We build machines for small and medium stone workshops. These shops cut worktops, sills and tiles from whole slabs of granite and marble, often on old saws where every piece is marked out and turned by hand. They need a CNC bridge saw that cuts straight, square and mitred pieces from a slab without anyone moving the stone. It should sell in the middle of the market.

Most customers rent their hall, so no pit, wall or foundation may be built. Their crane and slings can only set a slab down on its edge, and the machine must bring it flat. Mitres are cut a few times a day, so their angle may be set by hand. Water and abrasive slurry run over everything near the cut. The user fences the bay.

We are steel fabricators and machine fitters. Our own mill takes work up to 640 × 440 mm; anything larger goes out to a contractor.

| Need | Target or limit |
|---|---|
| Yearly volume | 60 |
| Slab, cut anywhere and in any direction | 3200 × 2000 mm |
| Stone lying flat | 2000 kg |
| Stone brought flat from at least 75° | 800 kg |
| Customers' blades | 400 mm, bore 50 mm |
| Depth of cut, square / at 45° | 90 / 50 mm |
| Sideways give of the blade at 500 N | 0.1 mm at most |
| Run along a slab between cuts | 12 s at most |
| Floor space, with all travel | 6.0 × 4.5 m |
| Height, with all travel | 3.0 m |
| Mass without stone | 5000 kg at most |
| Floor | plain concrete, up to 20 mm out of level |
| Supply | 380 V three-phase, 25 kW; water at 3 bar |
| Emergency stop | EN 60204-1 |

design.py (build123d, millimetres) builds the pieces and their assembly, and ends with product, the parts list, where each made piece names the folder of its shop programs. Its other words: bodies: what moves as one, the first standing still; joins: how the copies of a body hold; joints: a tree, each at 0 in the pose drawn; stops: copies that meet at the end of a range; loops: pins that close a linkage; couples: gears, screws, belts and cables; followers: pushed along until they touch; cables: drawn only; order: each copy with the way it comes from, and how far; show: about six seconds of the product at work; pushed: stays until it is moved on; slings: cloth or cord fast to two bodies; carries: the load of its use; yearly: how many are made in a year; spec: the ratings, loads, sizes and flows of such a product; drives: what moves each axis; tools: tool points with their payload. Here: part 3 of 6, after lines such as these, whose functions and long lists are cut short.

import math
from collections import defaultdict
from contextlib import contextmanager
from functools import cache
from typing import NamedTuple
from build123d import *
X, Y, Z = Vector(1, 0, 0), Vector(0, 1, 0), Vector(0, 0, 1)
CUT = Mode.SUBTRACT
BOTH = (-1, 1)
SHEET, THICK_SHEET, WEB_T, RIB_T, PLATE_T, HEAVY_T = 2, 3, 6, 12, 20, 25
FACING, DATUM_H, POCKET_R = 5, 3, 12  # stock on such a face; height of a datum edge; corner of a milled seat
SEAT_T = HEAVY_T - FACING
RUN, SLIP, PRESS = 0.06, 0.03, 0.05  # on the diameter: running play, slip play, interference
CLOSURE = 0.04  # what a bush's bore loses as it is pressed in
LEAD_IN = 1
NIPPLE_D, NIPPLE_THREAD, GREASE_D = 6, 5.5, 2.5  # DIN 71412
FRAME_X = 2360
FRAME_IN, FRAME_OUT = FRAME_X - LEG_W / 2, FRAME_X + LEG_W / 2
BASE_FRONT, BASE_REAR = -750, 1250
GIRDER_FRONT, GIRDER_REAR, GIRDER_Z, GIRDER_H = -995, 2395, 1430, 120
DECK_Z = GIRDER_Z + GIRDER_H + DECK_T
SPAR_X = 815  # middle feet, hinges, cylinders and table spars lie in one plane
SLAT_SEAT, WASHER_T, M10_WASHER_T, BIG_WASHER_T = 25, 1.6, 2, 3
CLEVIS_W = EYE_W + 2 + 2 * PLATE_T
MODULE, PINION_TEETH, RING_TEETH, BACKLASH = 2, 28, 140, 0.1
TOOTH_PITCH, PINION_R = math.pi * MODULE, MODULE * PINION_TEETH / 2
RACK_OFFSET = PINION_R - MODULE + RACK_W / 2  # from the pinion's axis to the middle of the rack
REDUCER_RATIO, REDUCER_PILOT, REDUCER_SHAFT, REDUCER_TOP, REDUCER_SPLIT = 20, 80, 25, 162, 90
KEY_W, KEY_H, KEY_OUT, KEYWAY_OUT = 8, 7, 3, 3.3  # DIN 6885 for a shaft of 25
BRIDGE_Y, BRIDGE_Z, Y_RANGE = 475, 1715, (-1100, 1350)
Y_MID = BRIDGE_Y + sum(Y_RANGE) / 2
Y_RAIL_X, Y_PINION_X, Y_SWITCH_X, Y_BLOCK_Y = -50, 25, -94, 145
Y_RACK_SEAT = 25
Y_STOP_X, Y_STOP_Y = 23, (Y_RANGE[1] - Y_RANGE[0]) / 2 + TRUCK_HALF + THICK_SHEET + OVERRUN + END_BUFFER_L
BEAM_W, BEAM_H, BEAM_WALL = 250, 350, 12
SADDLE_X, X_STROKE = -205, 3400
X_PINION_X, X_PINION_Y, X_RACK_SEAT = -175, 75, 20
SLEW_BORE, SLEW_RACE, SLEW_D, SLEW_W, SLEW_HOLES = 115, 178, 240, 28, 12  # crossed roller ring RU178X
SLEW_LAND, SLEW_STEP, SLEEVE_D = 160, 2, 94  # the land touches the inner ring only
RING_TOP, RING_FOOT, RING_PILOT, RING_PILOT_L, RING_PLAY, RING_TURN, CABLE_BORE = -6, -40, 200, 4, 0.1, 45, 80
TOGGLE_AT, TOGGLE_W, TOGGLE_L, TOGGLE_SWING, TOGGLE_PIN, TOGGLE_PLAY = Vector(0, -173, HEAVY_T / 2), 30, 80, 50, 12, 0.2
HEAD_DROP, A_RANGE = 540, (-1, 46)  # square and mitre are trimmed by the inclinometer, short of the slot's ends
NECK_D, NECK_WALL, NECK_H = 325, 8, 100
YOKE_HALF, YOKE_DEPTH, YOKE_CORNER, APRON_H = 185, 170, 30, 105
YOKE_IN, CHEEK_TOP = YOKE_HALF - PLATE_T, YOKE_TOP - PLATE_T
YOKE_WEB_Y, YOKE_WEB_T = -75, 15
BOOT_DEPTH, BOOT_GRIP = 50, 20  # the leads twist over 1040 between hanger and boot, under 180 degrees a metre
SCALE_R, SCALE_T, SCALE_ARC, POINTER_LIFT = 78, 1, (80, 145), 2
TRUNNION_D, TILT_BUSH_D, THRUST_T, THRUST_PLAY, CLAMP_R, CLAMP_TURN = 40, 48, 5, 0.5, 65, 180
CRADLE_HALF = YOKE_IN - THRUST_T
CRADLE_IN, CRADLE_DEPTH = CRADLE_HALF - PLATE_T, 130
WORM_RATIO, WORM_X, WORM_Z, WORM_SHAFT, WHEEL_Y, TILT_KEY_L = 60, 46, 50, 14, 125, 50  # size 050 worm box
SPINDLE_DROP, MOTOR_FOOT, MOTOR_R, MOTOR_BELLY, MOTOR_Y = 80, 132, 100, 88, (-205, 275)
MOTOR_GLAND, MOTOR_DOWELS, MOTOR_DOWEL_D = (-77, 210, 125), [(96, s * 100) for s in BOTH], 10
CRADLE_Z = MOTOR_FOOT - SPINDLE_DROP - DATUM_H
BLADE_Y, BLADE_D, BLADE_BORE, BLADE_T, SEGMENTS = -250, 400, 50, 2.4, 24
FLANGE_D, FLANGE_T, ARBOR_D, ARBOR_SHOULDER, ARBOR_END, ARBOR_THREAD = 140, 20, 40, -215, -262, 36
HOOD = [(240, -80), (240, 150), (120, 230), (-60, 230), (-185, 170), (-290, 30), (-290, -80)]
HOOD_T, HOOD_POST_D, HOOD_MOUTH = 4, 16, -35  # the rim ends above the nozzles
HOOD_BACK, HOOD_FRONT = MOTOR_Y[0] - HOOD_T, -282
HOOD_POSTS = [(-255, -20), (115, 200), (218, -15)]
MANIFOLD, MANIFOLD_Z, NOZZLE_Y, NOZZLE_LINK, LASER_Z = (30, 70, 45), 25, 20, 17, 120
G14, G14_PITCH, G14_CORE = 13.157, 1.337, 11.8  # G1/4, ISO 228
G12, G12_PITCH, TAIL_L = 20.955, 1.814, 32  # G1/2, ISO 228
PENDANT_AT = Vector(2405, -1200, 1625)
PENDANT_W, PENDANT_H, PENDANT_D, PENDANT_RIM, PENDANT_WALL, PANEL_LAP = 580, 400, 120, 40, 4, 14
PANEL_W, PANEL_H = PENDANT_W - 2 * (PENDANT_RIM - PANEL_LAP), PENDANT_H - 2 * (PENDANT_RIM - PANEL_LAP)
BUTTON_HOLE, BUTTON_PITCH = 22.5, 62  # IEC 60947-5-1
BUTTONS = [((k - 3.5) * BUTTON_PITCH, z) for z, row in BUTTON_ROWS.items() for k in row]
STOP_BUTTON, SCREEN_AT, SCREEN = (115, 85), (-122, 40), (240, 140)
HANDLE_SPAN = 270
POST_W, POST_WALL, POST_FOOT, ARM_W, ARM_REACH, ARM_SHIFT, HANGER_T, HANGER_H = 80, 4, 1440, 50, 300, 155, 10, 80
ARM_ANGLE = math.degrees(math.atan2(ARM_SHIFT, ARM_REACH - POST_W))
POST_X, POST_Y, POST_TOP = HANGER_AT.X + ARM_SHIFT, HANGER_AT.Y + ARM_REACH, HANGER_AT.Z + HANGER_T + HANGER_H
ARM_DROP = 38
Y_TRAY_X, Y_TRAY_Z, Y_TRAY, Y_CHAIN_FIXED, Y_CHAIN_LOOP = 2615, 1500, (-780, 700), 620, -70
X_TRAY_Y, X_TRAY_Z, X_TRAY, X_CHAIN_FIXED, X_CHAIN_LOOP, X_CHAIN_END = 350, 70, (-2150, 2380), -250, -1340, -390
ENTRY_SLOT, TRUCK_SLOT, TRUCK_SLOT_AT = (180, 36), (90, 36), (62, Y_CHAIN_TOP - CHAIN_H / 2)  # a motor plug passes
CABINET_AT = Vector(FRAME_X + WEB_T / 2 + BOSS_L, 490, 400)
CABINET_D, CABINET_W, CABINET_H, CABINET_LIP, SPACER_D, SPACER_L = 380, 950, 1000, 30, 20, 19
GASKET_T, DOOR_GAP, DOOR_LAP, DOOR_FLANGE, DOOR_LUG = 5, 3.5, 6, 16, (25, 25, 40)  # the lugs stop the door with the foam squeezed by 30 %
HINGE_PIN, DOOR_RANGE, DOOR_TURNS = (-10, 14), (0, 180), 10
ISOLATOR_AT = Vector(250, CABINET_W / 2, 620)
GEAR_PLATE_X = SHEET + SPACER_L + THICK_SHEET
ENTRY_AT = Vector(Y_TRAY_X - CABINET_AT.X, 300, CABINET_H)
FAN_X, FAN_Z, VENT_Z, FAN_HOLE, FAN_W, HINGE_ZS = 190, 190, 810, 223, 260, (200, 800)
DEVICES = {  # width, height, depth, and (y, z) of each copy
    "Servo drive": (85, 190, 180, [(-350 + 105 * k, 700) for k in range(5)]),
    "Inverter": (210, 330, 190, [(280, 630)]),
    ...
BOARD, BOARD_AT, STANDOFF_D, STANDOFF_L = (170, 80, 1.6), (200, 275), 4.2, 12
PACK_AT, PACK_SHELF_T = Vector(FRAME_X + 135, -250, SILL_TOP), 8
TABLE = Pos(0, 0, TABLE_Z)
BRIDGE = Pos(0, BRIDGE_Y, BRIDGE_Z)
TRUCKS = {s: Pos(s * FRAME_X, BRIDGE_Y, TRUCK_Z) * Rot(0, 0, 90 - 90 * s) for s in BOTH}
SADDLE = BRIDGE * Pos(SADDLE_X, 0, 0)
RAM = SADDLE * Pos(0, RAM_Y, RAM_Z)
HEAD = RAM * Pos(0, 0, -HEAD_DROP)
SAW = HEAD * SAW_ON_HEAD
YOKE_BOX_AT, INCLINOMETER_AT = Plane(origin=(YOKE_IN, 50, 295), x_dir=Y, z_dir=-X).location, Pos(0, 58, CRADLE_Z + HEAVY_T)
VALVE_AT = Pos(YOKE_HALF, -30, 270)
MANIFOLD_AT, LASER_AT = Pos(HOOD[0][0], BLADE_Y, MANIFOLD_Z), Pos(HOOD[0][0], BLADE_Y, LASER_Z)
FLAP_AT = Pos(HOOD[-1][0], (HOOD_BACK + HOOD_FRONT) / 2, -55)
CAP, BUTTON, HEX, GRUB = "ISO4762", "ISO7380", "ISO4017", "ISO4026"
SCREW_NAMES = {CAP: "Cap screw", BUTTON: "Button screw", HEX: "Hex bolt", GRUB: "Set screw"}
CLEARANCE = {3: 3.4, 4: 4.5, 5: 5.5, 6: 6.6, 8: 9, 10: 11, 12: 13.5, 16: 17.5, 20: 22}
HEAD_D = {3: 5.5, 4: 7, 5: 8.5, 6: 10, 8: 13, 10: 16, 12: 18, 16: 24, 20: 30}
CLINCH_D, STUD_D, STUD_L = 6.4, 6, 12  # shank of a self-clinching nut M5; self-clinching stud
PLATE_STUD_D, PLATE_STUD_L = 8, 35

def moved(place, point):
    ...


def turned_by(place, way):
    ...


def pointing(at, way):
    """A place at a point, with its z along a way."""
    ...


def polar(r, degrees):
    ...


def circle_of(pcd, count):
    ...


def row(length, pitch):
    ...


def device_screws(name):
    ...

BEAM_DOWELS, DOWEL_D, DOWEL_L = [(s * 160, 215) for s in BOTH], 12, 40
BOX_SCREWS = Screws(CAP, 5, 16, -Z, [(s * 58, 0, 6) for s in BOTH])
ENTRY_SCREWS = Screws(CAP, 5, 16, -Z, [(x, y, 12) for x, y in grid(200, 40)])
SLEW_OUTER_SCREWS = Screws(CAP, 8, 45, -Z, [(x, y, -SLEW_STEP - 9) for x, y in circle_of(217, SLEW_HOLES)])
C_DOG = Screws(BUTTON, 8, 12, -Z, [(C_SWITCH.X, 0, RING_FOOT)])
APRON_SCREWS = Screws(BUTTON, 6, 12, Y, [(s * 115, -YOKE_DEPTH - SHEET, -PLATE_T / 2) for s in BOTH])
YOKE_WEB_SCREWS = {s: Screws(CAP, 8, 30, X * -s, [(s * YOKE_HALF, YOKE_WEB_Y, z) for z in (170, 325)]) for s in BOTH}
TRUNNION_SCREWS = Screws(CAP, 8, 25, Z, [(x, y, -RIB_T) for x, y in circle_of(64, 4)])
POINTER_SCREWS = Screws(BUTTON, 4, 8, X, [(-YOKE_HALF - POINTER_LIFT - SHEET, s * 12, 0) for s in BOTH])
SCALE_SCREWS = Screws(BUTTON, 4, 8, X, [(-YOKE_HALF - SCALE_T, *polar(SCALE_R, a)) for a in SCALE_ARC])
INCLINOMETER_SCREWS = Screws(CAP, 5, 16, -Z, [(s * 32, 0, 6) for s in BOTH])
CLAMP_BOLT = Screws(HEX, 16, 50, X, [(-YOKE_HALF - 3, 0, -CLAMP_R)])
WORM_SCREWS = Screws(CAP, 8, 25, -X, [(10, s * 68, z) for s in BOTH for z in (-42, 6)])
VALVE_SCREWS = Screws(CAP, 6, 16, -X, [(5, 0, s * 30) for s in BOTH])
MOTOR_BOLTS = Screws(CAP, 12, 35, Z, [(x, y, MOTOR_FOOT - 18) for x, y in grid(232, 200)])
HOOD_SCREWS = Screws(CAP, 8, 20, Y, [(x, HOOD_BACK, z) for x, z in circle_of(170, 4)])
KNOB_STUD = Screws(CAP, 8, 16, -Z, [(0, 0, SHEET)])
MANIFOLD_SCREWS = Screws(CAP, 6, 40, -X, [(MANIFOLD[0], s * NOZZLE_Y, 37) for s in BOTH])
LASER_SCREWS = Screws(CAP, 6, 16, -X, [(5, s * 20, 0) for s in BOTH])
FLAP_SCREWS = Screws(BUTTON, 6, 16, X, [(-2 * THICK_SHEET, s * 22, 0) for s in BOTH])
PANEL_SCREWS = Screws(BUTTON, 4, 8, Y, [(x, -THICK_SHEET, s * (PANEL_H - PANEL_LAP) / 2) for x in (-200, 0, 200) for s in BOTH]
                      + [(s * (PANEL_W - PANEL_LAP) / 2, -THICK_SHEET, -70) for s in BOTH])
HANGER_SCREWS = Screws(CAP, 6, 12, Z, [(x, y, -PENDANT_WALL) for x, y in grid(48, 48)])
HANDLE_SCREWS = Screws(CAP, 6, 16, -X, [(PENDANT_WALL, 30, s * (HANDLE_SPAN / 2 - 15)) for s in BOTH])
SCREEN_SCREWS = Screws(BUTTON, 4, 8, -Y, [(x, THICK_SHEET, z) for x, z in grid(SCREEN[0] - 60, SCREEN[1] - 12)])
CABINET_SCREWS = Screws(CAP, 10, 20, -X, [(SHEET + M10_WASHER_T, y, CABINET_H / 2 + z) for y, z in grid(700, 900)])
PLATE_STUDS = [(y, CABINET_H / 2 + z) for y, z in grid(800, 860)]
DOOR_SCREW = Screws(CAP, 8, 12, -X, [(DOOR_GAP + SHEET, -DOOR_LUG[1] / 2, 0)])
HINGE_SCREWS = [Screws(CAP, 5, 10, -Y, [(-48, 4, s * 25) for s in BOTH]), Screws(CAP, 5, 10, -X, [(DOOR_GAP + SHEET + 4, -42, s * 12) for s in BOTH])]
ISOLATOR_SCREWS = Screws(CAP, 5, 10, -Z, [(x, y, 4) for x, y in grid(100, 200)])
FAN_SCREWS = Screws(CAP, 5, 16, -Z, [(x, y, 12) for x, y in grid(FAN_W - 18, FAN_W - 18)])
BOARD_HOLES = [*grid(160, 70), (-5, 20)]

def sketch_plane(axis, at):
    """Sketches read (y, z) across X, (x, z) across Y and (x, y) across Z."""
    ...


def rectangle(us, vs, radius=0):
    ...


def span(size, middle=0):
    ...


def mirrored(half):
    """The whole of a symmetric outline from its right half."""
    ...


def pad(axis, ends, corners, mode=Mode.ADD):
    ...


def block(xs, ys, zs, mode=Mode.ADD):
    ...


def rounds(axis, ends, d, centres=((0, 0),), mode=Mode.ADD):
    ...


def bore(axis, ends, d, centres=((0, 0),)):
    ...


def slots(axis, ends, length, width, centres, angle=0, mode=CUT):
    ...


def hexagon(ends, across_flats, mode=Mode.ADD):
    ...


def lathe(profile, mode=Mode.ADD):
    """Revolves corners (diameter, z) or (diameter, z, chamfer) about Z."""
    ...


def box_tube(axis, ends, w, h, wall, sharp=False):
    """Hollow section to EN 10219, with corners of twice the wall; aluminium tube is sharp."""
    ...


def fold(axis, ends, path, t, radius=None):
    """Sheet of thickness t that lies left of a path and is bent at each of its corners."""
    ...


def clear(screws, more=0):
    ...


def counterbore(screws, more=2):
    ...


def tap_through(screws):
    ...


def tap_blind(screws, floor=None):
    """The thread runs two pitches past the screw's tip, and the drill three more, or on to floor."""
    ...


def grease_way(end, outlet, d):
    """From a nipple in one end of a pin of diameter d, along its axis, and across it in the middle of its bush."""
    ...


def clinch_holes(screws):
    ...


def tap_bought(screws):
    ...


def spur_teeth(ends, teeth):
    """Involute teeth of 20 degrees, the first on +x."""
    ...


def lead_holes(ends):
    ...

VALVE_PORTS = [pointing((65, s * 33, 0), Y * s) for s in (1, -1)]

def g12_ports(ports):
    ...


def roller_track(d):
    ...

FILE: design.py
@cache
def make_slewing_outer_ring():
    with BuildPart() as p:
        lathe([(SLEW_RACE, -SLEW_W - SLEW_STEP), (SLEW_D - RING_PLAY, -SLEW_W - SLEW_STEP, LEAD_IN), (SLEW_D - RING_PLAY, -SLEW_STEP, LEAD_IN), (SLEW_RACE, -SLEW_STEP),
               *reversed(roller_track(SLEW_RACE))])
        counterbore(SLEW_OUTER_SCREWS, 1)
    return p.part


RING_BORE = [(SLEW_D + 2 * LEAD_IN, RING_TOP), (SLEW_D, RING_TOP - LEAD_IN), (SLEW_D, -SLEW_W - SLEW_STEP), (190, -SLEW_W - SLEW_STEP), (190, RING_FOOT - RING_PILOT_L)]


@cache
def make_ring_gear():
    with BuildPart() as p:
        spur_teeth((RING_FOOT, RING_TOP), RING_TEETH)
        lathe([(0, RING_FOOT - RING_PILOT_L), (RING_PILOT - RING_PLAY, RING_FOOT - RING_PILOT_L, LEAD_IN), (RING_PILOT - RING_PLAY, RING_FOOT), (0, RING_FOOT)])
        lathe([(0, RING_FOOT - RING_PILOT_L), (0, RING_TOP), *RING_BORE], CUT)
        clear(SLEW_OUTER_SCREWS.at(Rot(0, 0, -RING_TURN)))
    return p.part


# ---------------------------------------------------------------- yoke and cradle
@cache
def make_neck_lid():
    with BuildPart() as p:
        rounds(Z, (RING_FOOT - SEAT_T, RING_FOOT), NECK_D)
        block(span(20), (0, PLATE_T + 5 - TOGGLE_AT.Y), (RING_FOOT - SEAT_T, RING_FOOT))  # lug for the stop toggle
        bore(Z, (RING_FOOT - SEAT_T, RING_FOOT), RING_PILOT)
        tap_through(SLEW_OUTER_SCREWS)
        tap_through(C_DOG)
    return p.part


@cache
def make_neck():
    with BuildPart() as p:
        rounds(Z, (0, NECK_H), NECK_D)
        bore(Z, (0, NECK_H), NECK_D - 2 * NECK_WALL)
    return p.part


@cache
def make_yoke_top():
    w, d, c = YOKE_HALF, YOKE_DEPTH, YOKE_CORNER
    with BuildPart() as p:
        pad(Z, (-PLATE_T, 0), mirrored([(w - c, -d, 6), (w, c - d), (w, d - c), (w - c, d, 6)]))
        bore(Z, (-PLATE_T, 0), SLEW_BORE)
        for a in (0, 180):
            tap_blind(APRON_SCREWS.at(Rot(0, 0, a)))
    return p.part


@cache
def make_cable_grommet():
    """A boot that hangs in the yoke's top and grips the leads in its floor."""
    d, low = SLEW_BORE, -BOOT_DEPTH - BOOT_GRIP
    with BuildPart() as p:
        lathe([(0, low), (d - 25, low), (d + 0.6, -PLATE_T), (d + 0.6, 0), (d + 12, 0), (d + 12, 4, 1), (d - 20, 4), (d - 40, -BOOT_DEPTH), (0, -BOOT_DEPTH)])
        lead_holes((low, 0))
    return p.part


@cache
def make_apron():
    w, d, c = YOKE_HALF, YOKE_DEPTH, YOKE_CORNER
    with BuildPart() as p:
        fold(Z, (-APRON_H, 0), [(w, c - d), (w - c, -d), (c - w, -d), (-w, c - d)], SHEET)
        clear(APRON_SCREWS)
    return p.part


def cheek_blank(side):
    ends, top = (side * YOKE_IN, side * YOKE_HALF), YOKE_DEPTH - YOKE_CORNER
    pad(X, ends, mirrored([(90, -95, 30), (90, 110, 60), (top, CHEEK_TOP - APRON_H, 60), (top, CHEEK_TOP)]))
    bore(X, ends, TILT_BUSH_D)
    clear(YOKE_WEB_SCREWS[side])


@cache
def make_clamp_cheek():
    short = math.degrees(0.5 / CLAMP_R)  # the slot's ends meet the bolt at both ends of the tilt
    with BuildPart() as p:
        cheek_blank(-1)
        with BuildSketch(Plane.YZ.offset(-YOKE_HALF)):
            with BuildLine(mode=Mode.PRIVATE) as path:
                CenterArc((0, 0), CLAMP_R, 270 + A_RANGE[0] + short, A_RANGE[1] - A_RANGE[0] - 2 * short)
            SlotArc(path.wire(), CLAMP_BOLT.d + 1)
        extrude(amount=PLATE_T, dir=X, mode=CUT)
        tap_blind(SCALE_SCREWS)
    return p.part


POINTER_R = SCALE_R - 4
TICKS = [(90 + a, 12 if a % 15 == 0 else 9 if a % 5 == 0 else 5) for a in range(A_RANGE[1])]  # bearing and length, one for each degree


@cache
def make_tilt_scale():
    face = Plane.YZ.offset(-YOKE_HALF - SCALE_T)
    with BuildPart() as p:
        with BuildSketch(face):
            with BuildLine(mode=Mode.PRIVATE) as path:
                CenterArc((0, 0), SCALE_R, SCALE_ARC[0], SCALE_ARC[1] - SCALE_ARC[0])
            SlotArc(path.wire(), 24)
        extrude(amount=SCALE_T, dir=X)
        with BuildSketch(face):
            for bearing, length in TICKS:
                with Locations(polar(POINTER_R + length / 2, bearing)):
                    Rectangle(length, 0.15, rotation=bearing)
        extrude(amount=0.3, dir=X, mode=CUT)
        clear(SCALE_SCREWS)
    return p.part


@cache
def make_tilt_pointer():
    ends = -YOKE_HALF - POINTER_LIFT - SHEET, -YOKE_HALF - POINTER_LIFT
    with BuildPart() as p:
        rounds(X, ends, TRUNNION_D - 2)
        pad(X, ends, mirrored([(10, 0), (4, POINTER_R - 8), (0.5, POINTER_R)]))
        bore(X, ends, 11)
        clear(POINTER_SCREWS)
    return p.part


@cache
def make_worm_cheek():
    with BuildPart() as p:
        cheek_blank(1)
        tap_through(WORM_SCREWS.at(Pos(YOKE_HALF, 0, 0)))
        tap_through(VALVE_SCREWS.at(VALVE_AT))
        tap_blind(BOX_SCREWS.at(YOKE_BOX_AT))
    return p.part


@cache
def make_yoke_web():
    ends = span(YOKE_WEB_T, YOKE_WEB_Y)
    with BuildPart() as p:
        pad(Y, ends, rectangle(span(2 * YOKE_IN), (115, CHEEK_TOP - 15), 4))
        slots(Y, ends, 65, 40, [(s * 70, 240) for s in BOTH])
        for s in BOTH:
            tap_blind(YOKE_WEB_SCREWS[s])
    return p.part


@cache
def make_tilt_bush():
    with BuildPart() as p:
        lathe([(TRUNNION_D + CLOSURE, THRUST_PLAY - THRUST_T, 0.5), (64, THRUST_PLAY - THRUST_T, 0.5), (64, 0),
               (TILT_BUSH_D + PRESS, 0), (TILT_BUSH_D + PRESS, PLATE_T - 1, 0.5), (TRUNNION_D + CLOSURE, PLATE_T - 1, 0.5)])
    return p.part


MOTOR_SEATS = [(span(2 * CRADLE_IN - 12), span(80, s * 110)) for s in BOTH]


@cache
def make_cradle_top():
    with BuildPart() as p:
        pad(Z, (0, HEAVY_T), rectangle(span(2 * CRADLE_HALF), span(2 * CRADLE_DEPTH)))
        for xs, ys in MOTOR_SEATS:
            pad(Z, (0, DATUM_H), rectangle(xs, ys, POCKET_R), CUT)
        tap_through(MOTOR_BOLTS.at(Pos(0, 0, DATUM_H - MOTOR_FOOT)))
        bore(Z, (0, HEAVY_T), MOTOR_DOWEL_D, MOTOR_DOWELS)
        tap_through(INCLINOMETER_SCREWS.at(Pos(0, 0, -CRADLE_Z) * INCLINOMETER_AT))
    return p.part


@cache
def make_cradle_side():
    with BuildPart() as p:
        pad(X, (0, PLATE_T), mirrored([(45, -92, 25), (CRADLE_DEPTH, 20, 20), (CRADLE_DEPTH, CRADLE_Z)]))
        bore(X, (0, PLATE_T), TRUNNION_D)
        bore(X, (0, PLATE_T), CLAMP_BOLT.d, [(0, -CLAMP_R)])
        tap_through(TRUNNION_SCREWS.at(pointing((0, 0, 0), X)))
    return p.part


TRUNNIONS_AT = {s: pointing((s * CRADLE_IN, 0, 0), X * s) for s in BOTH}
TRUNNION_L = YOKE_HALF - CRADLE_IN
TILT_KEY_Z, KEY_FLOOR = TRUNNION_L + WORM_X, REDUCER_SHAFT / 2 + KEY_OUT - KEY_H
TRUNNION_ENDS = {-1: TRUNNION_L + POINTER_LIFT, 1: TILT_KEY_Z + 32}


def trunnion(end):
    lathe([(0, -RIB_T), (84, -RIB_T, LEAD_IN), (84, 0), (TRUNNION_D - RUN, 0), (TRUNNION_D - RUN, end, LEAD_IN), (0, end)])
    clear(TRUNNION_SCREWS)


@cache
def make_trunnion():
    with BuildPart() as p:
        trunnion(TRUNNION_ENDS[-1])
        grease_way(TRUNNION_ENDS[-1], TRUNNION_L - PLATE_T / 2, TRUNNION_D)
        tap_blind(POINTER_SCREWS.at(TRUNNIONS_AT[-1].inverse()))
    return p.part


@cache
def make_drive_trunnion():
    with BuildPart() as p:
        trunnion(TRUNNION_L - 1)
        lathe([(0, 0), (REDUCER_SHAFT - SLIP, 0), (REDUCER_SHAFT - SLIP, TRUNNION_ENDS[1], LEAD_IN), (0, TRUNNION_ENDS[1])])
        grease_way(-RIB_T, TRUNNION_L - PLATE_T / 2, TRUNNION_D)
        slots(X, (KEY_FLOOR, REDUCER_SHAFT), TILT_KEY_L, KEY_W, [(0, TILT_KEY_Z)], 90)
    return p.part


@cache
def make_tilt_key():
    with BuildPart() as p:
        slots(X, (0, KEY_H), TILT_KEY_L - 0.2, KEY_W - SLIP, [(0, 0)], 90, Mode.ADD)
    return p.part


@cache
def make_clamp_spacer():
    with BuildPart() as p:
        rounds(Z, (0, THRUST_T), 44)
        bore(Z, (0, THRUST_T), CLAMP_BOLT.d + 0.5)
    return p.part


@cache
def make_worm_box():
    with BuildPart() as p:
        pad(X, (0, 10), rectangle(span(162), (-56, 20), 10))
        rounds(X, (0, 2 * WORM_X), 100)
        rounds(Y, span(124), 56, [(WORM_X, WORM_Z)])
        bore(X, (0, 2 * WORM_X), 40.1)
        bore(X, span(24.2, WORM_X), 86)
        bore(Y, (-50.1, 62), WORM_SHAFT + 0.1, [(WORM_X, WORM_Z)])
        clear(WORM_SCREWS)
    return p.part


@cache
def make_worm_box_output():
    with BuildPart() as p:
        rounds(X, (1, 2 * WORM_X), 40)
        rounds(X, span(24, WORM_X), 85)
        bore(X, (0, 2 * WORM_X), REDUCER_SHAFT)
        block((0, 2 * WORM_X), (0, REDUCER_SHAFT / 2 + KEYWAY_OUT), span(KEY_W), CUT)
    return p.part


@cache
def make_worm_box_input():
    with BuildPart() as p:
        rounds(Z, (-50, WHEEL_Y + 30), WORM_SHAFT - SLIP)
        block((WORM_SHAFT / 2 - 1, WORM_SHAFT), span(WORM_SHAFT), (WHEEL_Y, WHEEL_Y + 30), CUT)
    return p.part


@cache
def make_handwheel():
    with BuildPart() as p:
        lathe([(WORM_SHAFT, 0), (30, 0, 1), (30, 22), (76, 22), (76, 18), (100, 18, 4), (100, 34, 4), (76, 34), (76, 30), (WORM_SHAFT, 30)])
        rounds(Z, (30, 85), 18, [(0, -38)])
        bore(X, (0, 15), 6, [(0, 9)])
    return p.part


INCLINOMETER_H = 34


@cache
def make_inclinometer():
    with BuildPart() as p:
        pad(Z, (0, 6), rectangle(span(78), span(36), 6))
        pad(Z, (6, 22), rectangle(span(48), span(36), 4))
        rounds(Z, (22, INCLINOMETER_H), 12)
        clear(INCLINOMETER_SCREWS)
    return p.part


@cache
def make_water_valve():
    with BuildPart() as p:
        block((0, 5), span(36), span(80))
        block((5, 85), span(30), span(32))
        rounds(Y, span(66), 28, [(65, 0)])
        bore(Y, span(66), 12, [(65, 0)])
        g12_ports(VALVE_PORTS)
        pad(Z, (16, 90), rectangle(span(48, 65), span(44), 8))
        block(span(28, 65), (18, 38), (55, 85))  # the coil is turned with its plug to the rear
        clear(VALVE_SCREWS)
    return p.part

# ---------------------------------------------------------------- saw
@cache
def make_saw_motor():
    front, rear = MOTOR_Y
    with BuildPart() as p:
        with BuildSketch(sketch_plane(Y, front)):
            Circle(MOTOR_R - 14)
            with PolarLocations(MOTOR_R - 9, 32):
                Rectangle(16, 5)
        extrude(amount=rear - front - 90, dir=Y)
        rounds(Y, (front, front + 35), 2 * MOTOR_R)  # bearing shield
        rounds(Y, (rear - 100, rear), 2 * MOTOR_R)  # fan cowl
        fillet(p.edges().group_by(Axis.Y)[-1], 25)
        bore(Y, (rear - 4, rear), 14, circle_of(110, 16) + circle_of(60, 8))
        for y in {s[1] for s in MOTOR_BOLTS.seats}:
            pad(Y, span(44, y), mirrored([(70, 40), (85, MOTOR_FOOT - 18), (130, MOTOR_FOOT - 18), (130, MOTOR_FOOT)]))
        pad(Z, (70, 150), rectangle(span(110), (145, 235), 10))  # terminal box
        rounds(X, (MOTOR_GLAND[0], 0), 32, [MOTOR_GLAND[1:]])  # gland, in the box's side
        block(span(2 * MOTOR_R), MOTOR_Y, (-MOTOR_R, -MOTOR_BELLY), CUT)  # flat belly: a worn blade still cuts through 100
        bore(Y, (front, 200), 50.1)
        bore(Z, (MOTOR_R, MOTOR_FOOT), MOTOR_DOWEL_D + SLIP, MOTOR_DOWELS)
        clear(MOTOR_BOLTS)
        tap_bought(HOOD_SCREWS)
    return p.part


# The turning parts are drawn along z, which points from the motor to the blade.
@cache
def make_saw_rotor():
    with BuildPart() as p:
        lathe([(0, -199.9), (50, -199.9), (50, -ARBOR_SHOULDER), (ARBOR_D - SLIP, -ARBOR_SHOULDER), (ARBOR_D - SLIP, -ARBOR_END, LEAD_IN),
               (ARBOR_THREAD, -ARBOR_END), (ARBOR_THREAD, 36 - ARBOR_END, LEAD_IN), (0, 36 - ARBOR_END)])
        block((0, ARBOR_D / 2 + 2), span(12 - SLIP), (4 - ARBOR_SHOULDER, 32 - ARBOR_SHOULDER))
        hexagon((20 - ARBOR_END, 36 - ARBOR_END), 14, CUT)  # holds the shaft at a blade change
    return p.part


ARBOR_KEYWAY = (12, ARBOR_D / 2 + 2.2)  # low key, DIN 6885-3


@cache
def make_inner_flange():
    back, nose = BLADE_Y + BLADE_T / 2 - ARBOR_SHOULDER, 12
    with BuildPart() as p:
        lathe([(ARBOR_D, back, LEAD_IN), (70, back, LEAD_IN), (70, -18), (FLANGE_D, -10), (FLANGE_D, 0, 0.5),
               (BLADE_BORE - SLIP, 0), (BLADE_BORE - SLIP, nose, 0.5), (ARBOR_D, nose)])
        block((0, ARBOR_KEYWAY[1]), span(ARBOR_KEYWAY[0]), (back, nose), CUT)
    return p.part


@cache
def make_outer_flange():
    with BuildPart() as p:
        lathe([(BLADE_BORE, 1, 0.5), (104, 1), (106, 0), (FLANGE_D, 0, 0.5), (FLANGE_D, 12), (76, FLANGE_T), (BLADE_BORE, FLANGE_T)])
    return p.part


@cache
def make_blade():
    with BuildPart() as p:
        rounds(Z, span(3.2), BLADE_D)
        bore(Z, span(3.2), BLADE_D - 18)
        rounds(Z, span(BLADE_T), BLADE_D - 18)
        with PolarLocations(BLADE_D / 2, SEGMENTS):
            Box(44, 10, 4, mode=CUT)
        bore(Z, span(BLADE_T), BLADE_BORE)
    return p.part


@cache
def make_arbor_nut():
    with BuildPart() as p:
        rounds(Z, (0, 6), 72)
        hexagon((6, 24), 55)
        bore(Z, (0, 24), ARBOR_THREAD)
    return p.part


def hood_outline():
    return [(x, z, 7.5 if z > HOOD[0][1] else 0) for x, z in HOOD]


@cache
def make_hood_back():
    with BuildPart() as p:
        pad(Y, (HOOD_BACK, MOTOR_Y[0]), hood_outline())
        bore(Y, (HOOD_BACK, MOTOR_Y[0]), 56)
        clear(HOOD_SCREWS)
    return p.part


@cache
def make_hood_rim():
    with BuildPart() as p:
        fold(Y, (HOOD_FRONT, HOOD_BACK), [(HOOD[0][0], HOOD_MOUTH), *HOOD[1:]], THICK_SHEET)
        for screws in (MANIFOLD_SCREWS.at(MANIFOLD_AT), LASER_SCREWS.at(LASER_AT), FLAP_SCREWS.at(FLAP_AT)):
            clear(screws)
    return p.part


@cache
def make_hood_post():
    with BuildPart() as p:
        rounds(Z, (HOOD_FRONT - HOOD_BACK, 0), HOOD_POST_D)
        tap_blind(KNOB_STUD)
    return p.part


@cache
def make_hood_lid():
    with BuildPart() as p:
        pad(Y, (-SHEET, 0), hood_outline())
        slots(Y, (-SHEET, 0), 290, 90, [(0, -100)], 90)
        bore(Y, (-SHEET, 0), CLEARANCE[KNOB_STUD.d], HOOD_POSTS)
    return p.part


@cache
def make_star_knob():
    with BuildPart() as p:
        lathe([(0, -KNOB_STUD.length), (KNOB_STUD.d, -KNOB_STUD.length, 0.6), (KNOB_STUD.d, 0), (18, 0), (18, 12), (40, 14), (40, 25, 2), (0, 25)])
        bore(Z, (10, 25), 12, circle_of(42, 6))
    return p.part


@cache
def make_splash_flap():
    with BuildPart() as p:
        pad(X, (-THICK_SHEET, 0), rectangle(span(90), (-110, 15), 4))
        clear(FLAP_SCREWS)
    return p.part


@cache
def make_flap_strip():
    with BuildPart() as p:
        pad(X, (-2 * THICK_SHEET, -THICK_SHEET), rectangle(span(72), span(24), 4))
        clear(FLAP_SCREWS)
    return p.part


GALLERY_Z, GALLERY_L, PORT_THREAD = 22, 62, 11


@cache
def make_water_manifold():
    w, d, h = MANIFOLD
    outlets = [(w / 2, s * NOZZLE_Y) for s in BOTH]
    with BuildPart() as p:
        block((0, w), span(d), (0, h))
        bore(Y, (d / 2 - GALLERY_L, d / 2), G14_CORE, [(w / 2, GALLERY_Z)])
        with Locations(pointing((w / 2, d / 2 - GALLERY_L - 0.15 * G14_CORE, GALLERY_Z), -Y)):
            Cone(G14_CORE / 2, 0, 0.3 * G14_CORE, mode=CUT)
        bore(Y, (d / 2 - PORT_THREAD, d / 2), G14, [(w / 2, GALLERY_Z)])
        bore(Z, (0, GALLERY_Z - 1), G14_CORE, outlets)
        bore(Z, (0, PORT_THREAD), G14, outlets)
        clear(MANIFOLD_SCREWS)
    return p.part


def hose_tail(d, length, across_flats):
    """With the ferrule that is crimped over the hose; the hose is drawn up to its mouth"""
    with BuildPart() as p:
        lathe([(0, -length), (d, -length), (d, 0), (16, 0), (16, 7), (19, 7), (19, TAIL_L, 1), (0, TAIL_L)])
        hexagon((0, 6), across_flats)
        bore(Z, (-length, TAIL_L), 8)
    return p.part


@cache
def make_hose_tail():
    return hose_tail(G14, 9, 17)


@cache
def make_large_hose_tail():
    return hose_tail(G12, 11, 24)


def nozzle_links():
    at = Z * -10
    for lean in (0, 0, 5, 20, 40, 60, 60):
        way = (-Z).rotate(Axis.Y, lean)
        yield Plane(origin=at + way * 6, x_dir=Y, z_dir=way).location
        at += way * NOZZLE_LINK


@cache
def make_nozzle():
    """Jointed hose, set to wet the blade where it enters the stone."""
    with BuildPart() as p:
        rounds(Z, (0, 9), G14)
        hexagon((-6, 0), 17)
        with Locations(*nozzle_links()):
            Cone(8, 5, NOZZLE_LINK + 6)
        bore(Z, (-10, 9), 7)
        for link in nozzle_links():
            with Locations(link * Pos(0, 0, 2)):
                Cone(3.2, 2.5, NOZZLE_LINK + 3, mode=CUT)
    return p.part


@cache
def make_line_laser():
    with BuildPart() as p:
        block((0, 5), span(56), span(30))
        block((5, 36), span(24), span(24))
        with Locations(Pos(34, 0, -4) * Rot(0, -25, 0)):
            Cylinder(10, 70)
        clear(LASER_SCREWS)
    return p.part


# ---------------------------------------------------------------- pendant
@cache
def make_post_bracket():
    with BuildPart() as p:
        block((0, POST_X - POST_W / 2 - FRAME_OUT), span(60), span(80))
    return p.part


def post(height, side):
    """Hangs from z = 0, with a cable hole toward the arm."""
    with BuildPart() as p:
        box_tube(Z, (-height, 0), POST_W, POST_W, POST_WALL)
        bore(Y, (0, side * POST_W / 2), 40, [(0, -ARM_DROP)])
    return p.part


@cache
def make_pendant_post():
    return post(POST_TOP - POST_FOOT, -1)


@cache
def make_pendant_hanger():
    return post(HANGER_H, 1)


@cache
def make_post_cap():
    with BuildPart() as p:
        pad(Z, (0, THICK_SHEET), rectangle(span(POST_W), span(POST_W), 2 * POST_WALL))
    return p.part


ARM_L = (ARM_REACH - POST_W) / math.cos(math.radians(ARM_ANGLE))


@cache
def make_pendant_arm():
    skew = ARM_W / 2 * math.tan(math.radians(ARM_ANGLE))
    with BuildPart() as p:
        box_tube(Y, (-skew, ARM_L + skew), ARM_W, ARM_W, POST_WALL)
        pad(Z, span(ARM_W), [(-ARM_W / 2, -skew), (ARM_W / 2, skew), (ARM_W / 2, ARM_L + skew), (-ARM_W / 2, ARM_L - skew)], Mode.INTERSECT)
    return p.part


@cache
def make_hanger_plate():
    with BuildPart() as p:
        pad(Z, (0, HANGER_T), rectangle(span(POST_W + 12), span(POST_W + 12), 10))
        bore(Z, (0, HANGER_T), 40)
        tap_through(HANGER_SCREWS)
    return p.part


@cache
def make_pendant_sill():
    with BuildPart() as p:
        box_tube(X, span(PENDANT_W - 2 * PENDANT_RIM), PENDANT_D, PENDANT_RIM, PENDANT_WALL, sharp=True)
        bore(Y, span(PENDANT_D), PANEL_SCREWS.d, [(s[0], (PENDANT_RIM - PANEL_LAP) / 2) for s in PANEL_SCREWS.seats if s[2] > 0])
    return p.part


@cache
def make_pendant_top():
    with BuildPart() as p:
        add(make_pendant_sill())
        bore(Z, span(PENDANT_RIM), 40)
        counterbore(HANGER_SCREWS.at(Rot(180, 0, 0) * Pos(0, 0, PENDANT_RIM / 2)), 3)
    return p.part


@cache
def make_pendant_side():
    with BuildPart() as p:
        box_tube(Z, span(PENDANT_H - 2 * PENDANT_RIM), PENDANT_RIM, PENDANT_D, PENDANT_WALL, sharp=True)
        bore(Y, span(PENDANT_D), PANEL_SCREWS.d, [((PENDANT_RIM - PANEL_LAP) / 2, PANEL_SCREWS.seats[-1][2])])
    return p.part


@cache
def make_pendant_handle_side():
    with BuildPart() as p:
        add(make_pendant_side())
        counterbore(HANDLE_SCREWS.at(Pos(-PENDANT_RIM / 2, -PENDANT_D / 2, 0)), 3)
    return p.part


@cache
def make_pendant_corner():
    """Its two spigots, toward -x and -z, push into the rim tubes."""
    half, plug, depth = PENDANT_RIM / 2, span(PENDANT_RIM - 2 * PENDANT_WALL - 0.4), span(PENDANT_D - 2 * PENDANT_WALL - 0.4)
    with BuildPart() as p:
        pad(Y, span(PENDANT_D), [(-half, -half), (half, -half), (half, half, 16), (-half, half)])
        block((-half - 20, -half), depth, plug)
        block(plug, depth, (-half - 20, -half))
        block((-half - 20, 12), span(PENDANT_D - 16), span(24), CUT)
        block(span(24), span(PENDANT_D - 16), (-half - 20, 12), CUT)
    return p.part


@cache
def make_pendant_back():
    w, h = PANEL_W / 2, PANEL_H / 2
    with BuildPart() as p:
        pad(Y, (-THICK_SHEET, 0), mirrored([(w - PANEL_LAP, -h), (w, PANEL_LAP - h), (w, h - PANEL_LAP), (w - PANEL_LAP, h)]))
        clear(PANEL_SCREWS)
    return p.part


@cache
def make_pendant_panel():
    with BuildPart() as p:
        add(make_pendant_back())
        bore(Y, (-THICK_SHEET, 0), BUTTON_HOLE, [*BUTTONS, STOP_BUTTON])
        pad(Y, (-THICK_SHEET, 0), rectangle(span(SCREEN[0] - 24, SCREEN_AT[0]), span(SCREEN[1] - 24, SCREEN_AT[1]), 2), CUT)
        clear(SCREEN_SCREWS.at(Pos(SCREEN_AT[0], -THICK_SHEET, SCREEN_AT[1])))
    return p.part


@cache
def make_pendant_handle():
    y = HANDLE_SCREWS.seats[0][1]
    with BuildPart() as p:
        rounds(Z, span(HANDLE_SPAN), 18, [(-75, y)])
        rounds(X, (-75, 0), 14, [s[1:] for s in HANDLE_SCREWS.seats])
        tap_bought(HANDLE_SCREWS)
    return p.part


@cache
def make_touch_panel():
    w, h = SCREEN
    with BuildPart() as p:
        pad(Y, (-10, 0), rectangle(span(w), span(h), 6))
        block(span(w - 26), (0, 40), span(h - 26))
        block(span(w - 30), (-10, -8), span(h - 30), CUT)
        tap_bought(SCREEN_SCREWS)
    return p.part


@cache
def make_touch_panel_face():
    with BuildPart() as p:
        block(span(SCREEN[0] - 30), (-9.5, -8), span(SCREEN[1] - 30))
    return p.part


@cache
def make_push_button():
    with BuildPart() as p:
        lathe([(0, -40), (19, -40), (19, -16), (22, -16), (22, 0), (30, 0), (30, 9, 1.5), (23, 9), (23, 13, 1), (0, 13)])
    return p.part


@cache
def make_stop_button():
    with BuildPart() as p:
        lathe([(0, -50), (19, -50), (19, -16), (22, -16), (22, 0), (32, 0), (32, 12), (22, 12), (22, 20), (60, 22), (60, 36, 6), (0, 36)])
    return p.part


@cache
def make_button_nut():
    with BuildPart() as p:
        hexagon((0, 5), 26)
        bore(Z, (0, 5), 22)
    return p.part


# ---------------------------------------------------------------- cabinet
FAN_PLACES = {"Filter fan": pointing((FAN_X, CABINET_W / 2, FAN_Z), Y), "Outlet filter": pointing((FAN_X, -CABINET_W / 2, VENT_Z), -Y)}
BOARD_PLACE = pointing((GEAR_PLATE_X - THICK_SHEET + STANDOFF_L, *BOARD_AT), X)
HINGES_AT, DOOR_LUGS_AT = ([Pos(CABINET_D, s * CABINET_W / 2, z) for z in HINGE_ZS] for s in (1, -1))
EARTH_D, INVERTER_EARTH_D, DOOR_EARTH_D, CLAMP_RISE = 8, 7, 6, 7
SHELL_CLAMP, DOOR_CLAMP = Pos(280, CABINET_W / 2 - SHEET, 520) * Rot(0, 0, -90), Pos(CABINET_D + DOOR_GAP, 380, 520) * Rot(0, 0, 180)
EARTH_STUDS = {
    "gear plate": pointing((GEAR_PLATE_X - THICK_SHEET, 370, 230), X),
    "shell": pointing((320, CABINET_W / 2, 430), -Y),
    "door": pointing((CABINET_D + DOOR_GAP + SHEET, 380, 430), -X),
}


def stud_hole(name):
    with Locations(EARTH_STUDS[name]):
        Cylinder(STUD_D / 2, STUD_L, mode=CUT)


@cache
def make_cabinet_shell():
    d, w = CABINET_D, CABINET_W / 2
    with BuildPart() as p:
        fold(Z, (0, CABINET_H), [(d, w - CABINET_LIP), (d, w), (0, w), (0, -w), (d, -w), (d, CABINET_LIP - w)], SHEET)
        for place in FAN_PLACES.values():
            at = place.position
            pad(Y, span(10, at.Y), rectangle(span(FAN_HOLE, at.X), span(FAN_HOLE, at.Z), 3), CUT)
            clinch_holes(FAN_SCREWS.at(place))
        clear(CABINET_SCREWS, 2)
        bore(X, (0, SHEET), PLATE_STUD_D, PLATE_STUDS)
        clinch_holes(HINGE_SCREWS[0].at(*HINGES_AT))
        clinch_holes(ISOLATOR_SCREWS.at(pointing(ISOLATOR_AT, Y)))
        bore(Y, span(10, w), 40, [(ISOLATOR_AT.X, ISOLATOR_AT.Z)])
        stud_hole("shell")
    return p.part


@cache
def make_cabinet_end():
    """Roof and, turned over, floor."""
    with BuildPart() as p:
        fold(Y, span(CABINET_W - 2 * CABINET_LIP), [(CABINET_D, -CABINET_LIP), (CABINET_D, 0), (SHEET, 0)], SHEET)
        for s in BOTH:
            inner, outer = s * (CABINET_W / 2 - CABINET_LIP), s * (CABINET_W / 2 - SHEET)
            pad(Z, (-SHEET, 0), [(SHEET, inner), (CABINET_D - 8, inner), (CABINET_D - 8, inner + s * SHEET), (CABINET_D - SHEET, inner + s * SHEET),
                                 (CABINET_D - SHEET, outer, 3), (SHEET, outer, 3)])
        slots(Z, (-SHEET, 0), *ENTRY_SLOT, [(ENTRY_AT.X, ENTRY_AT.Y)])
        clinch_holes(ENTRY_SCREWS.at(Pos(ENTRY_AT.X, ENTRY_AT.Y, 0)))
    return p.part


@cache
def make_door_gasket():
    with BuildPart() as p:
        pad(X, (0, GASKET_T), rectangle(span(CABINET_W - 12), (6, CABINET_H - 6), 4))
        pad(X, (0, GASKET_T), rectangle(span(CABINET_W - 2 * CABINET_LIP), (CABINET_LIP, CABINET_H - CABINET_LIP), 4), CUT)
    return p.part


@cache
def make_cabinet_door():
    back, face = CABINET_D + DOOR_GAP - DOOR_FLANGE, CABINET_D + DOOR_GAP + SHEET
    left, right, low, high = -CABINET_W / 2 - DOOR_LUG[1] - DOOR_LAP, CABINET_W / 2 + DOOR_LAP, -DOOR_LAP, CABINET_H + DOOR_LAP
    with BuildPart() as p:
        fold(Y, (left + DOOR_LAP, right - DOOR_LAP), [(back, low), (face, low), (face, high), (back, high)], SHEET)
        fold(Z, (0, CABINET_H), [(back, left), (face, left), (face, right), (back, right)], SHEET)
        clear(DOOR_SCREW.at(*DOOR_LUGS_AT), 1)
        clinch_holes(HINGE_SCREWS[1].at(*HINGES_AT))
        stud_hole("door")
    return p.part


@cache
def make_door_lug():
    with BuildPart() as p:
        block((DOOR_GAP - DOOR_LUG[0], DOOR_GAP), (-DOOR_LUG[1], 0), span(DOOR_LUG[2]))
        tap_through(DOOR_SCREW)
    return p.part


@cache
def make_door_hinge():
    x, y = HINGE_PIN
    with BuildPart() as p:
        block((x - 50, x - 6), (0, 4), span(80))
        for ends in ((-40, -20), (20, 40)):
            pad(Z, ends, [(x - 16, 4), (x - 6, 4), (x, y), (x - 4, y + 4)])
            rounds(Z, ends, 12, [HINGE_PIN])
        rounds(Z, span(80), 6, [HINGE_PIN])
        clear(HINGE_SCREWS[0])
    return p.part


@cache
def make_door_hinge_leaf():
    (x, y), face, ends = HINGE_PIN, DOOR_GAP + SHEET, span(39.8)
    with BuildPart() as p:
        pad(Z, ends, [(x, y - 4), (face, y - 4), (face, -52), (face + 4, -52), (face + 4, y + 4, 4), (x, y + 4)])
        rounds(Z, ends, 12, [HINGE_PIN])
        bore(Z, ends, 6.1, [HINGE_PIN])
        clear(HINGE_SCREWS[1])
    return p.part


@cache
def make_gear_plate():
    with BuildPart() as p:
        ends = GEAR_PLATE_X - THICK_SHEET, GEAR_PLATE_X
        pad(X, ends, rectangle(span(850), span(910, CABINET_H / 2), 6))
        bore(X, ends, CLEARANCE[PLATE_STUD_D], PLATE_STUDS)
        for name, (*_, places) in DEVICES.items():
            clinch_holes(device_screws(name).at(*[Pos(GEAR_PLATE_X, y, z) for y, z in places]))
        stud_hole("gear plate")
        bore(X, ends, STANDOFF_D, [(BOARD_AT[0] + y, BOARD_AT[1] + z) for y, z in BOARD_HOLES])
    return p.part


@cache
def make_plate_spacer():
    with BuildPart() as p:
        rounds(Z, (0, SPACER_L), SPACER_D)
        bore(Z, (0, SPACER_L), CLEARANCE[PLATE_STUD_D])
    return p.part


def device(name, sink=0):
    """Switchgear on the gear plate, which is x = 0, with a terminal step above and below; sink is the depth of its cooling fins."""
    w, h, d, _ = DEVICES[name]
    with BuildPart() as p:
        block((0, 4), span(w), span(h + 40))
        block((4, 0.75 * d), span(w), span(h))
        pad(X, (4, d), rectangle(span(w - 4), span(0.6 * h), 3))
        for y in row(w + 20, 10) if sink else []:
            block((6, sink), span(7, y), span(h), CUT)
        clear(device_screws(name))
    return p.part


@cache
def make_servo_drive():
    return device("Servo drive", 50)


@cache
def make_inverter():
    return device("Inverter", 75)


@cache
def make_motion_controller():
    return device("Motion controller")


@cache
def make_power_supply():
    return device("Power supply")


@cache
def make_safety_relay():
    return device("Safety relay")


@cache
def make_main_breaker():
    return device("Main breaker")


@cache
def make_branch_breaker():
    return device("Branch breaker")


@cache
def make_inverter_breaker():
    return device("Inverter breaker")


@cache
def make_braking_resistor():
    return device("Braking resistor", 25)


@cache
def make_isolator():
    with BuildPart() as p:
        pad(Z, (0, 4), rectangle(span(130), span(220), 6))
        pad(Z, (4, 110), rectangle(span(130), span(180), 10))
        rounds(Z, (110, 120), 66)
        slots(Z, (120, 140), 66, 14, [(0, 0)], 90, Mode.ADD)
        clear(ISOLATOR_SCREWS)
    return p.part


@cache
def make_contactor():
    return device("Contactor")


@cache
def make_pump_starter():
    return device("Pump starter")


@cache
def make_terminal_strip():
    return device("Terminal strip")


@cache
def make_outlet_filter():
    with BuildPart() as p:
        pad(Z, (0, 12), rectangle(span(FAN_W), span(FAN_W), 6))
        slots(Z, (0, 12), FAN_HOLE - 15, 8, [(0, y) for y in row(FAN_W - 20, 12)])
        clear(FAN_SCREWS)
    return p.part


@cache
def make_filter_fan():
    with BuildPart() as p:
        add(make_outlet_filter())
        pad(Z, (-45, 0), rectangle(span(FAN_HOLE - 3), span(FAN_HOLE - 3), 6))
        bore(Z, (-45, 0), FAN_HOLE - 10)
        rounds(Z, (-42, 0), 70)
        with Locations(*[Rot(0, 0, 72 * k) * Pos(64, 0, -24) * Rot(35, 0, 0) for k in range(5)]):
            Box(72, 48, 2)
    return p.part


@cache
def make_relay_board():
    with BuildPart() as p:
        block(span(BOARD[0]), span(BOARD[1]), (0, BOARD[2]))
        bore(Z, (0, BOARD[2]), 3.2, BOARD_HOLES)
    return p.part


# ---------------------------------------------------------------- standard parts
@cache
def make_screw(kind, d, length):
    shank = [(0, -length), (d, -length, min(0.6, 0.12 * d)), (d, 0)]
    with BuildPart() as p:
        if kind == CAP:
            lathe([*shank, (HEAD_D[d], 0), (HEAD_D[d], d, 0.1 * d), (0, d)])
            hexagon((0.45 * d, d), {3: 2.5, 4: 3, 5: 4, 6: 5, 8: 6, 10: 8, 12: 10, 20: 17}[d], CUT)
        elif kind == BUTTON:
            head, key = {4: (7.6, 2.5), 5: (9.5, 3), 6: (10.5, 4), 8: (14, 5)}[d]
            lathe([*shank, (head, 0), (head, 0.08 * d), (0.9 * head, 0.22 * d), (0.7 * head, 0.42 * d), (0.46 * head, 0.55 * d), (0, 0.55 * d)])
            hexagon((0.2 * d, d), key, CUT)
        elif kind == HEX:
            lathe([*shank, (0, 0)])
            hexagon((0, {8: 5.3, 16: 10, 20: 12.5}[d]), HEAD_D[d])
        else:
            lathe([*shank, (0, 0)])
            hexagon((-0.5 * d, 0), d / 2, CUT)
    return p.part


def nut(d, height):
    with BuildPart() as p:
        hexagon((0, height), HEAD_D[d])
        bore(Z, (0, height), d)
    return p.part


@cache
def make_nut_m20():
    return nut(20, 18)


@cache
def make_clinch_nut():
    with BuildPart() as p:
        lathe([(5, -0.9), (CLINCH_D, -0.9), (CLINCH_D, 0), (8.7, 0), (8.7, 2), (5, 2)])
    return p.part


@cache
def make_switch_nut():
    return nut(12, 6)


def lock_nut(d, height, collar=1.8):
    with BuildPart() as p:
        add(nut(d, height))
        lathe([(d, height), (0.94 * HEAD_D[d], height), (0.8 * HEAD_D[d], height + collar), (d, height + collar)])
    return p.part


@cache
def make_lock_nut_m4():
    return lock_nut(4, 3.2)


@cache
def make_lock_nut_m6():
    return lock_nut(6, 5.2)


@cache
def make_lock_nut_m8():
    return lock_nut(8, 6.8, 2.4)


def washer(hole, d, t):
    with BuildPart() as p:
        lathe([(hole, 0), (d, 0), (d, t), (hole, t)])
    return p.part


@cache
def make_washer_m6():
    return washer(6.4, 12, WASHER_T)


@cache
def make_washer_m8():
    return washer(8.4, 16, WASHER_T)


@cache
def make_washer_m10():
    return washer(10.5, 20, M10_WASHER_T)


@cache
def make_washer_m16():
    return washer(17, 30, BIG_WASHER_T)


@cache
def make_grease_nipple():
    with BuildPart() as p:
        lathe([(0, -NIPPLE_THREAD), (NIPPLE_D, -NIPPLE_THREAD, 0.6), (NIPPLE_D, 3), (4.5, 6), (6.5, 7.5), (6.5, 8.5), (4, 10.5), (0, 10.5)])
        hexagon((0, 3), 7)
    return p.part


@cache
def make_cable_clamp():
    with BuildPart() as p:
        pad(X, (0, 2), rectangle(span(20), span(20), 3))
        pad(Z, span(10), [(2, -5), (CLAMP_RISE + 5, -5, 4), (CLAMP_RISE + 5, 5, 4), (2, 5)])
        bore(Z, span(10), DOOR_EARTH_D, [(CLAMP_RISE, 0)])
    return p.part


def clinch_stud(d, length):
    with BuildPart() as p:
        lathe([(0, 0), (d, 0), (d, length, 0.6), (0, length)])
    return p.part


@cache
def make_earth_stud():
    return clinch_stud(STUD_D, STUD_L)


@cache
def make_plate_stud():
    return clinch_stud(PLATE_STUD_D, PLATE_STUD_L)


def dowel(d):
    with BuildPart() as p:
        lathe([(0, 0), (d, 0, LEAD_IN), (d, DOWEL_L, LEAD_IN), (0, DOWEL_L)])
    return p.part


@cache
def make_dowel():
    return dowel(DOWEL_D)


@cache
def make_motor_dowel():
    return dowel(MOTOR_DOWEL_D)


@cache
def make_standoff():
    with BuildPart() as p:
        lathe([(3, 0), (STANDOFF_D, 0), (STANDOFF_D, STANDOFF_L), (3, STANDOFF_L)])
    return p.part


# ---------------------------------------------------------------- order of assembly
PLACES, BODIES, JOINS, STEPS = defaultdict(list), defaultdict(list), [], [[]]
JOINTS, COUPLES, LOOPS, SLINGS, MOTORS = [], [], [], [], {}
HERE = Location()


def step(copies, way, travel):
    """way is the side that the copies come from, or a list of straight moves from their place outward."""
    how = {"path": way} if isinstance(way, list) else {"from": way, "travel": travel}
    STEPS[-1].append({"put": copies, **(how if STEPS[-1] else {})})


@contextmanager
def group(name, way=Z, travel=300):
    """What is fitted inside is built aside, and then put on as one."""
    STEPS.append([])
    yield
    steps = STEPS.pop()
    step(["@" + name], way, travel)
    STEPS[-1].insert(-1, {"group": name, "steps": steps})


def join(how, these, those):
    """Pairs the two lists off; each copy of the shorter one takes an equal share of the longer."""
    count = max(len(these), len(those))
    JOINS.extend([these[k * len(these) // count], those[k * len(those) // count], how] for k in range(count))


class Unit(NamedTuple):
    """A moving body, and the datum from which pieces are placed on it."""
    body: str
    datum: Location

    def at(self, place=HERE, body=None):
        return Unit(body or self.body, self.datum * place)

    def point(self, *at):
        return moved(self.datum, Vector(*at))

    def way(self, way):
        return turned_by(self.datum, way)

    def hold(self, name, places):
        copies = []
        for place in places if isinstance(places, list) else [places]:
            PLACES[name].append(self.datum * place)
            copies.append(f"{name}-{len(PLACES[name])}")
        BODIES[self.body] += copies
        return copies

    def fit(self, name, places=HERE, way=Z, travel=300, **joins):
        copies = self.hold(name, places)
        step(list(copies), [self.way(w) for w in way] if isinstance(way, list) else self.way(way), travel)
        for how, partners in joins.items():
            for others in partners:
                join(how, copies, others)
        return copies

    def comes_with(self, name, places=HERE):
        """A moving part of the bought unit that was fitted last."""
        copies = self.hold(name, places)
        STEPS[-1][-1]["put"] += copies
        return copies

    def screw(self, screws, *aside):
        """aside: the moves that bring the screws into a narrow room."""
        name = f"{SCREW_NAMES[screws.kind]} M{screws.d}x{screws.length}"
        out = screws.length + 10
        return self.fit(name, [pointing(s, -screws.way) for s in screws.seats], [screws.way * -out, *aside] if aside else -screws.way, out)

    def washers(self, screws, t):
        self.fit(f"Washer M{screws.d}", [pointing(Vector(s) + screws.way * t, -screws.way) for s in screws.seats], -screws.way, 60)

    def end_buffers(self, studs):
        self.fit("End buffer", [pointing(s, studs.way) for s in studs.seats], -studs.way, 15)

    def clinch_nuts(self, screws, grip, sheet):
        """Nuts behind a sheet that is too thin to tap."""
        self.fit("Clinch nut", [pointing(Vector(s) + screws.way * grip, screws.way) for s in screws.seats], screws.way, 20, press=[sheet])

    def bolt(self, screws, grip):
        """Screws through thin metal, with lock nuts behind it."""
        self.screw(screws)
        self.fit(f"Lock nut M{screws.d}", [pointing(Vector(s) + screws.way * grip, screws.way) for s in screws.seats], screws.way, 20)

    def earth_stud(self, name, t, sheet):
        stud = self.at(EARTH_STUDS[name])
        stud.fit("Earth stud", way=-Z, travel=20, press=[sheet])
        stud.fit("Lock nut M6", Pos(0, 0, t), travel=20)

    def turns(self, body, axis=Z, name=None, **more):
        JOINTS.append({"name": name or body, "type": "hinge", "on": self.body, "moves": body, "at": self.point(0, 0, 0), "axis": self.way(axis), **more})
        return self.at(body=body)

    def slides(self, body, axis, name=None, **more):
        return self.turns(body, axis, name, type="slide", **more)


frame, table, bridge, saddle = Unit("frame", HERE), Unit("table", TABLE), Unit("bridge", BRIDGE), Unit("saddle", SADDLE)
ram, yoke, cradle, saw = Unit("ram", RAM), Unit("yoke", HEAD), Unit("cradle", HEAD), Unit("cradle", SAW)
trucks = {s: Unit("bridge", TRUCKS[s]) for s in BOTH}
cabinet, pendant, pack = frame.at(Pos(CABINET_AT)), frame.at(Pos(PENDANT_AT)), frame.at(Pos(PACK_AT))
ENDS = ((BASE_FRONT, 180), (BASE_REAR, 0))  # the base's two faces, and the turn that points +y outward there
SLAB_RESTS = ("left rest", "middle rest", "right rest")
GIRDER_ENDS = ((GIRDER_FRONT, 90), (GIRDER_REAR, -90))
Y_RAILS_AT = {s: Pos(s * (FRAME_X + Y_RAIL_X), Y_MID, DECK_Z + SEAT_T) * Rot(0, 0, 90) for s in BOTH}
Y_RACK_MID = BRIDGE_Y + round((Y_MID - BRIDGE_Y) / TOOTH_PITCH) * TOOTH_PITCH
Y_RACKS_AT = {s: Pos(s * (FRAME_X + Y_PINION_X + RACK_OFFSET), Y_RACK_MID, DECK_Z + Y_RACK_SEAT) * Rot(0, 0, -90 * s) for s in BOTH}
X_RACK_MID = SADDLE_X + X_PINION_X + round(-SADDLE_X / TOOTH_PITCH) * TOOTH_PITCH
X_RACK_AT = Pos(X_RACK_MID, X_PINION_Y - RACK_OFFSET, BEAM_H / 2 + X_RACK_SEAT) * Rot(0, 0, 180)
Y_STOPS_AT = {s: [Pos(s * (FRAME_X + Y_STOP_X), Y_MID + t * Y_STOP_Y, DECK_Z) * Rot(0, 0, 90 * t) for t in BOTH] for s in BOTH}
Y_TRAY_AT, X_TRAY_AT = Pos(Y_TRAY_X, 0, Y_TRAY_Z) * Rot(0, 0, 90), Pos(0, X_TRAY_Y, X_TRAY_Z)


def clevises(at, turn=0):
    return [Pos(at + X * (s * SPAR_X + t * (CLEVIS_W - PLATE_T) / 2)) * Rot(turn, 0, 0) for s in BOTH for t in BOTH]
